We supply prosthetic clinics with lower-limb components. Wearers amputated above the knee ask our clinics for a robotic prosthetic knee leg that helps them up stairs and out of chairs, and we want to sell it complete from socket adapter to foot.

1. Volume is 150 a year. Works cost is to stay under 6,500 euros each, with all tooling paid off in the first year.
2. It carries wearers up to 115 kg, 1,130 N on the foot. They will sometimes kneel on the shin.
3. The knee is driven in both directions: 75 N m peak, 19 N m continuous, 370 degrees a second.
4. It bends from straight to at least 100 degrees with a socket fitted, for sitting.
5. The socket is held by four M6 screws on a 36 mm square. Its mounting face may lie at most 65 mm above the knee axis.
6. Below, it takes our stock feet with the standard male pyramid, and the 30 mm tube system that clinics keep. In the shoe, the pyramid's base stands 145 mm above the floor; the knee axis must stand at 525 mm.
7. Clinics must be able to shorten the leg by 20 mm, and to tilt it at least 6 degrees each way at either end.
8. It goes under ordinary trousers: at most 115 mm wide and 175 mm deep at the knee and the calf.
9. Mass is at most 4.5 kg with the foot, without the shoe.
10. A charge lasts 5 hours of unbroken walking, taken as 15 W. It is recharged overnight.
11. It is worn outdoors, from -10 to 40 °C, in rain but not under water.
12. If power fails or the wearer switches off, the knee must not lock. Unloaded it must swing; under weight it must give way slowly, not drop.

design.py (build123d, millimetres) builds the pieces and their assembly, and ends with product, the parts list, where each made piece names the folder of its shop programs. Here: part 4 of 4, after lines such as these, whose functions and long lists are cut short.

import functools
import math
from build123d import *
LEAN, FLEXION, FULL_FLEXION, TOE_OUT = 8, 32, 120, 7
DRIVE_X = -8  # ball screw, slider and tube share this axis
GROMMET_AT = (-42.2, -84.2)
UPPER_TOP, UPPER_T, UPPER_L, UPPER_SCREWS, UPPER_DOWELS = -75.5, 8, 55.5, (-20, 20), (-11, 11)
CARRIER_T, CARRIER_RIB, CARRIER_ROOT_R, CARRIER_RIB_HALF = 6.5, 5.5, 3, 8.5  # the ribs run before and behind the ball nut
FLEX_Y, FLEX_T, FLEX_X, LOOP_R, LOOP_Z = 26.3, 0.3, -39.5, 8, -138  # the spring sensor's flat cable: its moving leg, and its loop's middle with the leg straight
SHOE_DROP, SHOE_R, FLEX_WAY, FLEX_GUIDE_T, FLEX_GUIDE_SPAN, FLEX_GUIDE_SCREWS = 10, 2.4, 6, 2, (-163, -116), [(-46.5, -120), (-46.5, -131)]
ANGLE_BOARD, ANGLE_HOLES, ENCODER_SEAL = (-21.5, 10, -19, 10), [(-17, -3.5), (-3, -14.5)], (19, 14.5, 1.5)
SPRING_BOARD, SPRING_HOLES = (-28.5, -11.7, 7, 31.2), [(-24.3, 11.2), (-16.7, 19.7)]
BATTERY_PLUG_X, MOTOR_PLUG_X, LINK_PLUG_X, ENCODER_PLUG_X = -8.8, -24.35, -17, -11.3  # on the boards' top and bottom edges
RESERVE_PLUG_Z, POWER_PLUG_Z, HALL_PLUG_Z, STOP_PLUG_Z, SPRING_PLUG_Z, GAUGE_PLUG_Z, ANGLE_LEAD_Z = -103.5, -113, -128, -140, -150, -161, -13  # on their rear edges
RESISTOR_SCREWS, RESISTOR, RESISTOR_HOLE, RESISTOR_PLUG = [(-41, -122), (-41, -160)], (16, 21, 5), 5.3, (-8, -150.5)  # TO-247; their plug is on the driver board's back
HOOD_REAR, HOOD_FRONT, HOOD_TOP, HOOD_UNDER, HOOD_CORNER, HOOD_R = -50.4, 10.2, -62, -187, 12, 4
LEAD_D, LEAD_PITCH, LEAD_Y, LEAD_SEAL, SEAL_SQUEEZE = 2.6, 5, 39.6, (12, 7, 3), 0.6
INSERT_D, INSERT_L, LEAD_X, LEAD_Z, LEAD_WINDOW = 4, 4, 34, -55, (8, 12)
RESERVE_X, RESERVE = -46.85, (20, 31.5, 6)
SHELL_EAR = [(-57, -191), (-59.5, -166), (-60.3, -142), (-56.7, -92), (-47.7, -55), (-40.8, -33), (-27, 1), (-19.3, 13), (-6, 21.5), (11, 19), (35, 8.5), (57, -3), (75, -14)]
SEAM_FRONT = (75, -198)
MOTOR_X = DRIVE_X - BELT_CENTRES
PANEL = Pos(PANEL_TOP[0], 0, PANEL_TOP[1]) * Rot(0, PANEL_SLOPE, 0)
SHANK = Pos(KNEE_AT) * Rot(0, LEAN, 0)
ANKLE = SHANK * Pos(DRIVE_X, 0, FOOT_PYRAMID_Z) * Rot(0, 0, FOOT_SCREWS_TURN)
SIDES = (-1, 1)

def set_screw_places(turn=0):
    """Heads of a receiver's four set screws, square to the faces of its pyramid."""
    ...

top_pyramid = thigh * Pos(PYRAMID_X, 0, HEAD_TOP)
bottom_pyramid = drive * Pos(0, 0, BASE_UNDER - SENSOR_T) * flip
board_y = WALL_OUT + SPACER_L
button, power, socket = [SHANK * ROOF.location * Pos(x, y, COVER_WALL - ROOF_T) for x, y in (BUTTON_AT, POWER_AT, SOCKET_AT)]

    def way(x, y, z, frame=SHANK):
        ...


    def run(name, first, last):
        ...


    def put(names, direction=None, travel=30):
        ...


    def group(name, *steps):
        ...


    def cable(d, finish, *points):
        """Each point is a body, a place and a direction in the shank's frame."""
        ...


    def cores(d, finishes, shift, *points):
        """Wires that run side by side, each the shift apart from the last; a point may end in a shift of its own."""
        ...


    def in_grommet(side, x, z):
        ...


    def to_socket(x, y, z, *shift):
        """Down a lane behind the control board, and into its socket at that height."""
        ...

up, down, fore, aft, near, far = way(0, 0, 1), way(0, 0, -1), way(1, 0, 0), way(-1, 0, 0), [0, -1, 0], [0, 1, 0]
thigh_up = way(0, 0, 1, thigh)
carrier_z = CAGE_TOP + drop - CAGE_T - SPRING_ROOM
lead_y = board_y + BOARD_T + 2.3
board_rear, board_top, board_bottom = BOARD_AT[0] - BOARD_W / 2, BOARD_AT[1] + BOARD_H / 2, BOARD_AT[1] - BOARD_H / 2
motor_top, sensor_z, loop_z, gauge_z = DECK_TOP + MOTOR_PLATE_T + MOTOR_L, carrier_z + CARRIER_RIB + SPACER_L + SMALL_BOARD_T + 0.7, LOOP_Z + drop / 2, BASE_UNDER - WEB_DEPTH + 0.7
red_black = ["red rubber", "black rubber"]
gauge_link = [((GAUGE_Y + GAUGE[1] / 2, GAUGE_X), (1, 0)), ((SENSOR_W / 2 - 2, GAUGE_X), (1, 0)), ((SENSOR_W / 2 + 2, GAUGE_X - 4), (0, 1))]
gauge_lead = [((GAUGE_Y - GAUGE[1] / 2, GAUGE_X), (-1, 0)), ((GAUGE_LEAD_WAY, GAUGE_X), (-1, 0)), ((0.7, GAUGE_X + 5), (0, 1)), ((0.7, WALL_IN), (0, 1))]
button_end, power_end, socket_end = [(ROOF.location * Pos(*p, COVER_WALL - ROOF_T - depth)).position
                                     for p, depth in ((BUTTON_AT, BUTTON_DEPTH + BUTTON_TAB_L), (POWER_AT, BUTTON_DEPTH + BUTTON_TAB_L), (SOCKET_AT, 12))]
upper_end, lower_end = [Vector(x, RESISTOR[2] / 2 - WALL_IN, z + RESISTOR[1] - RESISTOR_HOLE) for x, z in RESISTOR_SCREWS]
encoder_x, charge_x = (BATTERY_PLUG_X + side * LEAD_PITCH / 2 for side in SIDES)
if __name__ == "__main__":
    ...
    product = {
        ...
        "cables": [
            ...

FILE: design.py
            cable(3, "black rubber", ("shank", (MOTOR_X + 16, 10, motor_top), (0, 0, 1)), ("shank", (-43, 17, -97), (0.1, 0.6, 1)), in_grommet(1, 0, -3), ("shank", (-44, 39.5, -90), (-0.4, 0.3, -1)), *to_socket(-46.3, 39, HALL_PLUG_Z)),
            *cores(1.2, red_black, (1.25, 0, 0), ("shank", button_end, (0.3, 0, -1)), ("shank", (-53, 20, -107), (1, 0, 0), (0, 0, 1.25)), ("shank", (-46, 22, -95), (0.3, 0.3, 1), (0, 1.25, 0)),
                   in_grommet(1, 1.5, -0.6), *to_socket(-43, 37.7, STOP_PLUG_Z, (0, 0, 1.25))),
            *cores(1.2, red_black + ["white rubber", "grey rubber"], (1.25, 0, 0), ("shank", power_end, (0.3, 0, -1)), ("shank", (-55, -10, -109), (0.2, 1, 0)), ("shank", (-47, 16, -90), (0.2, 1, 0.8)),
                   in_grommet(1, -0.3, 0.8), *to_socket(-45.3, 42.5, POWER_PLUG_Z, (0, 0, 1.25))),
            *cores(1, red_black + ["white rubber"], (1.05, 0, 0), ("shank", (RESERVE_X + 2, RESERVE[1] / 2, UPPER_TOP - 4), (0, 1, 0)), in_grommet(1, -1.8, 2.1), *to_socket(-45.8, 44, RESERVE_PLUG_Z, (0, 0, 1.25))),
            *cores(1.4, red_black, (10.9, 0, 0), ("shank", lower_end, (0, 0, 1)), ("shank", lower_end + (0, 3.5, 15), (0, 0, 1)), ("shank", upper_end + (0, 3.5, 1), (0, 0, 1)), ("shank", upper_end + (0, 0, 1), (0, -0.3, -1))),
            *cores(1.4, red_black, (1.5, 0, 0), ("shank", upper_end, (0, 0, 1), (10.9, 0, 0)), ("shank", (GROMMET_AT[0], -28.5, -93.5), (0, 0, 1)), in_grommet(-1, 0, -4), ("shank", (-43, -38.4, -91), (0, 0, -1)),
                   ("shank", (-42, -37.5, -141), (0, 0, -1)), ("shank", (-32, -37.5, RESISTOR_PLUG[1]), (1, 0, 0), (0, 0, 1.5)), ("shank", (RESISTOR_PLUG[0], 1 - board_y, RESISTOR_PLUG[1]), (1, 0, 0), (0, 0, 2))),
            cable(FLEX_T, "#c8802a plastic", ("carrier", (DRIVE_X + SPRING_BOARD[0], FLEX_Y, sensor_z), (-1, 0, 0)), ("carrier", (FLEX_X, FLEX_Y, sensor_z - SHOE_R), (0, 0, -1)),
                  ("carrier", (FLEX_X, FLEX_Y, carrier_z + CARRIER_RIB - SHOE_DROP), (0, 0, -1)), ("shank", (FLEX_X - LOOP_R, FLEX_Y, loop_z - LOOP_R), (-1, 0, 0)),
                  ("shank", (FLEX_X - 2 * LOOP_R, FLEX_Y, loop_z), (0, 0, 1)), ("shank", (FLEX_X - 2 * LOOP_R, FLEX_Y, FLEX_GUIDE_SPAN[1] + 2), (0, 0, 1)), ("shank", (-45, FLEX_Y, -92), (0.3, 0, 1)),
                  in_grommet(1, -1.7, -0.6), *to_socket(-47.7, 41.3, SPRING_PLUG_Z)),
            cable(LEAD_D, "black rubber", ("shank", (ANGLE_BOARD[0], 40.3, ANGLE_LEAD_Z), (-1, 0, 0)), ("shank", (-30, 40, -23), (0, 0, -1)), ("shank", (encoder_x, LEAD_Y, HOOD_TOP + 6), (0, 0, -1)),
                  ("shank", (encoder_x, LEAD_Y, HOOD_TOP - 3), (0, 0, -1)), ("shank", (ENCODER_PLUG_X, lead_y, board_top), (0, 0, -1))),
            *(cable(1.2, "grey plastic", *(("shank", (DRIVE_X + end * x, side * y, gauge_z), (-end * side * dx, dy, 0)) for side in SIDES for (x, y), (dx, dy) in gauge_link[::-side])) for end in SIDES),
            *(cable(1.2, "grey plastic", *(("shank", (DRIVE_X + side * x, y, gauge_z), (side * dx, dy, 0)) for (x, y), (dx, dy) in gauge_lead),
                    ("shank", (DRIVE_X - 6, 36.5 + 0.7 * side, gauge_z), (-1, 0, 0)), ("shank", (-36, 37.4 + 0.6 * side, gauge_z), (-1, 0, 0)), ("shank", (-45.5 - 0.7 * side, 37.2, -193), (0, 0, 1)),
                    ("shank", (-45.5 - 0.7 * side, 37.4, board_bottom), (0, 0, 1)), ("shank", (board_rear, lead_y, GAUGE_PLUG_Z + 0.7 * side), (1, 0, 0))) for side in SIDES),
            cable(LEAD_D, "black rubber", ("shank", socket_end, (0.3, 0, -1)), ("shank", (-57, 3, -100), (1, 0.2, 0)), ("shank", (-42, 15, -89), (0.3, 1, 1)), in_grommet(1, 0.8, 3.8),
                  ("shank", (-34, 40.8, -78.5), (1, 0, 0.1)), ("shank", (-15, 37.8, -75), (1, 0, 0.2)), ("shank", (charge_x, LEAD_Y, HOOD_TOP - 3), (0, 0, 1)), ("shank", (charge_x, LEAD_Y, HOOD_TOP + 0.5), (0, 0, 1)),
                  ("shank", (2, LEAD_Y, -53.5), (1, 0, 0)), ("shank", (20, 38.8, LEAD_Z), (1, -0.1, 0)), ("shank", (LEAD_X - 3, 33.5, LEAD_Z), (1, -1, 0)), ("shank", (LEAD_X, 27, LEAD_Z), (0, -1, 0))),
        ],
        "order": [
            put("Lower base-1"),
            put(["Thrust bearing outer ring-2", "Thrust bearing inner ring-2"], down, 40), put(["Thrust bearing outer ring-1", "Thrust bearing inner ring-1"], down),
            put("Bearing retainer-1", down), put(run("Retainer screw", 1, 4), down), put(run("Guide shaft", 1, 2), up, 20),
            put(run("Dowel", 1, 2), near, 15), put(run("Dowel", 6, 7), far, 15),
            group("carrier", put("Nut carrier-1"), put(run("Carrier bush", 1, 2), down, 15), put(["Ball screw-1", "Ball nut-1"], down, 60), put(run("Ball nut screw", 1, 4), down, 15),
                  put("Flex shoe-1", up, 20), put("Spring sensor board-1", up, 10), put(run("Board screw", 9, 10), up, 15)),
            group("cage", put("Cage plate-1"), put(run("Guide bush", 1, 2), down, 15), put("Spring magnet-1", down, 15), put(run("Push rod", 1, 2), up, 75), put(run("Cage spacer", 1, 2), down, 70),
                  put(run("Series spring", 1, 2), down, 70), put(run("Spring sleeve", 1, 2), down, 70), put("@carrier", down, 80), put(run("Lower series spring", 1, 2), down, 45), put("Lower cage plate-1", down, 80),
                  put(run("Rod nut", 3, 4), down, 15)),
            put("@cage", up, 140), {"put": ["Pulley key-1"], "path": [[3 * v for v in aft], [25 * v for v in down]]}, put("Screw pulley-1", down), put("Lock nut-1", down),
            put(["Top bearing outer ring-1", "Top bearing inner ring-1"], up, 15),
            group("upper base", put("Upper base-1"), put(run("Rod wiper", 1, 2), up, 15), put("Rain strip-1", fore, 10), put("Rain strip-2", aft, 10), put(run("Dowel", 3, 4), near, 15), put(run("Dowel", 8, 9), far, 15)),
            put("@upper base", up, 70),
            group("rod", put("Connecting rod-1"), put(["Rod bearing cup-1", "Rod bearing needles-1"], far, 15), put(["Rod bearing cup-2", "Rod bearing needles-2"], far, 15)),
            group("crosshead", put("Crosshead-1"), put(run("Dowel", 11, 12), near, 15), put(run("Dowel", 13, 14), far, 15), put("@rod", up), put(run("Thrust washer", 5, 6), fore), put("Wrist pin-1", far)),
            put("@crosshead", up), put(run("Rod nut", 1, 2), up, 15), put("Slipper-1", near, 10), put("Slipper-2", far, 10),
            group("motor", put(["Motor stator-1", "Motor rotor-1"]), put("Motor plate-1", down), put(run("Motor screw", 1, 4), down, 15), put("Motor pulley-1", down), put("Pulley pin-1", fore, 20)),
            put("@motor", aft, 40), {"put": ["Timing belt-1"], "in_place": "wound"}, put(run("Tension screw", 1, 2), up, 15),  # with the motor loose, the belt is hung on its pulley and slid up the screw's
            group("head", put("Knee head-1"), put("Knee shaft-1", far, 70), put("Knee magnet-1", far, 10), put("Thrust washer-1", near, 15), put("Thrust washer-2", far, 15),
                  put("Pyramid-1", thigh_up), put(run("Head screw", 1, 4), thigh_up, 20),
                  put("Socket adapter-1", thigh_up), *(put(f"Adapter set screw-{1 + k}", way(0, 0, 1, top_pyramid * place), 15) for k, place in enumerate(set_screw_places()))),
            put("@head", fore, 60), put(run("Thrust washer", 3, 4), aft), put("Crank pin-1", near, 60), put("Pin cap-1", near, 10), put("Pin cap-2", far, 10), put("Cap screw-1", near, 15), put("Cap screw-2", far, 15),
            group("stop bar", put("Stop bar-1"), put(run("Bumper", 1, 2), up, 10), put(run("Bumper", 3, 4), aft, 10), put(["Dowel-5", *run("Stop dowel", 1, 2)], near, 20), put(["Dowel-10", *run("Stop dowel", 3, 4)], far, 20)),
            group("near wall", put("Near wall-1"), put("Grommet-1", near, 10), put(run("Track liner", 1, 2), far, 10), put(["Knee bearing cup-1", "Knee bearing needles-1"], far, 15),
                  put(run("Brake resistor", 1, 2), far, 10), put(run("Resistor screw", 1, 2), far, 15), put("@stop bar", far, 20), put("Wall screw-6", near, 15)),
            put("@near wall", near, 80), put(run("Wall screw", 1, 5), near, 15),
            group("far wall", put("Far wall-1"), put("Grommet-2", far, 10), put(run("Track liner", 3, 4), near, 10), put(["Knee bearing cup-2", "Knee bearing needles-2"], near, 15),
                  put("Flex guide-1", near, 10), put(run("Flex guide screw", 1, 2), near, 15)),
            put("@far wall", far), put(run("Wall screw", 7, 12), far, 15),
            group("load sensor", put("Load sensor-1"), put(run("Strain gauge", 1, 4), up, 10)),
            put("@load sensor", down), put(run("Sensor screw", 1, 4), down, 20), put("Pyramid-2", down), put(run("Pyramid screw", 1, 4), down, 20),
            put("Thermal pad-1", near, 10), put(run("Spacer", 1, 4), near, 10), put("Driver board-1", near, 15), put(run("Board screw", 1, 4), near, 15),
            put(run("Spacer", 5, 8), far, 10), put("Control board-1", far, 15), put(run("Board screw", 5, 8), far, 15),
            put(["Encoder seal-1", *run("Encoder spacer", 1, 2)], far, 10), put("Knee encoder board-1", far, 15), put(run("Encoder screw", 1, 2), far, 15),
            group("lid", put("Battery lid-1"), put("Battery pad-1", down, 10)),
            group("battery", put("Battery cradle-1"), put(run("Insert", 5, 6), near, 10), put(run("Insert", 7, 8), far, 10), put(run("Insert", 9, 10), up, 10), put("Battery-1", up, 145),
                  put("@lid", up, 10), put(run("Cover screw", 1, 2), up, 15)),
            put("@battery", fore, 50), put(run("Panel screw", 5, 6), near, 15), put(run("Panel screw", 7, 8), far, 15),
            group("guard", put("Battery guard-1"), put("Guard liner-1", aft, 60)),
            put("@guard", fore, 60), put(["Guard screw-1", "Web screw-1"], near, 20), put(["Guard screw-2", "Web screw-2"], far, 20),

            group("calf", put("Calf housing-1"), put("Calf band-1", aft, 50), put("Insert-13", near, 10), put("Insert-14", far, 10), put("Reserve cell-1", fore, 25),
                  put(["Stop button body-1", "Stop button plunger-1"], way(0, 0, 1, button), 20), put("Stop button nut-1", way(0, 0, -1, button), 15),
                  put(["Power button body-1", "Power button plunger-1"], way(0, 0, 1, power), 20), put("Power button nut-1", way(0, 0, -1, power), 15),
                  put("Charging socket-1", way(0, 0, 1, socket), 20), put("Charging socket nut-1", way(0, 0, -1, socket), 15), put("Charging socket cap-1", way(0, 0, 1, socket), 10)),
            put("@calf", aft, 60), put("Panel screw-9", near, 15), put("Panel screw-10", far, 15), put(run("Calf screw", 1, 2), down, 25),
            group("rear panel", put("Rear panel-1"), put(run("Insert", 1, 2), near, 10), put(run("Insert", 3, 4), far, 10)),
            put("@rear panel", way(-1, 0, 0, SHANK * PANEL)), put(run("Panel screw", 1, 2), near, 15), put(run("Panel screw", 3, 4), far, 15),
            put("Hood gasket-1", near, 10), put("Lead seal-1", near, 10), put("Near hood-1", near, 15), put(run("Hood screw", 1, 3), near, 15),
            group("far hood", put("Far hood-1"), put("Sound vent-1", near, 15)),
            put("Hood gasket-2", far, 10), put("Lead seal-2", far, 10), put("@far hood", far, 15), put(run("Hood screw", 4, 6), far, 15),
            put("Shin shell-1", fore, 140), put("Side bolt-1", near, 20), put("Side bolt-2", far, 20), put("Shell screw-1", down, 15),
            group("tube", put("Lower tube adapter-1"), put("Ankle clamp-1", up), put("Tube-1", up), put("Ankle clamp screw-1", near), put("Heel fin-1", aft, 40), put(run("Fin screw", 1, 2), down, 15)),
            put("Upper tube adapter-1", down), *(put(f"Adapter set screw-{5 + k}", way(0, 0, 1, bottom_pyramid * place), 15) for k, place in enumerate(set_screw_places())),
            put("Tube clamp-1", down), put("@tube", down, 40), put("Tube clamp screw-1", near),
            put(["Foot pyramid-1", "Foot keel-1", "Foot shell-1"], down, 40),
            *(put(f"Adapter set screw-{9 + k}", way(0, 0, 1, ANKLE * place), 15) for k, place in enumerate(set_screw_places())),
            group("lower cover", put("Lower cover-1"), put(run("Insert", 11, 12), aft, 10)),
            {"put": ["@lower cover"], "path": [[5.5 * v for v in down], [110 * v for v in way(SEAM_FRONT[0] - SHELL_EAR[0][0], 0, SEAM_FRONT[1] - SHELL_EAR[0][1])]]}, put(run("Cover screw", 3, 4), aft, 15),
            {"put": ["Shoe sole-1", "Shoe upper-1"], "in_place": "tied"},
        ],
        "show": [{"move": {"knee": knee - FLEXION, "spring travel": give}, "seconds": seconds}
                 for knee, give, seconds in ((62, 0, 0.5), (2, 0, 0.8), (18, -1.1, 0.5), (5, -0.3, 0.5), (62, 0.2, 0.7), (2, 0, 0.8), (115, -1.6, 1.3), (FLEXION, 0, 1))],
        "stands": False,
        "mounted": ["Socket adapter-1"],
        "carries": [{"on": ["Foot pyramid-1"], "newtons": 1130, "way": [0, 0, 1]}],
        "spec": {
            "grams": 3900,  # estimate: knee 3000; adapters, tube and foot 900
            "volts": 28.8, "watts": 15, "run_hours": 5,  # of unbroken walking; a day of 2 hours' walking and 14 at 1.5 W takes 51 Wh, so the pack is built in and charged overnight
            "loads": [{"joint": "knee", "newton_metres": 75}],
            "mates": [["Socket adapter-1", "holes 36"]],
            "use": "outdoor", "celsius": [-10, 40],
        },
    }
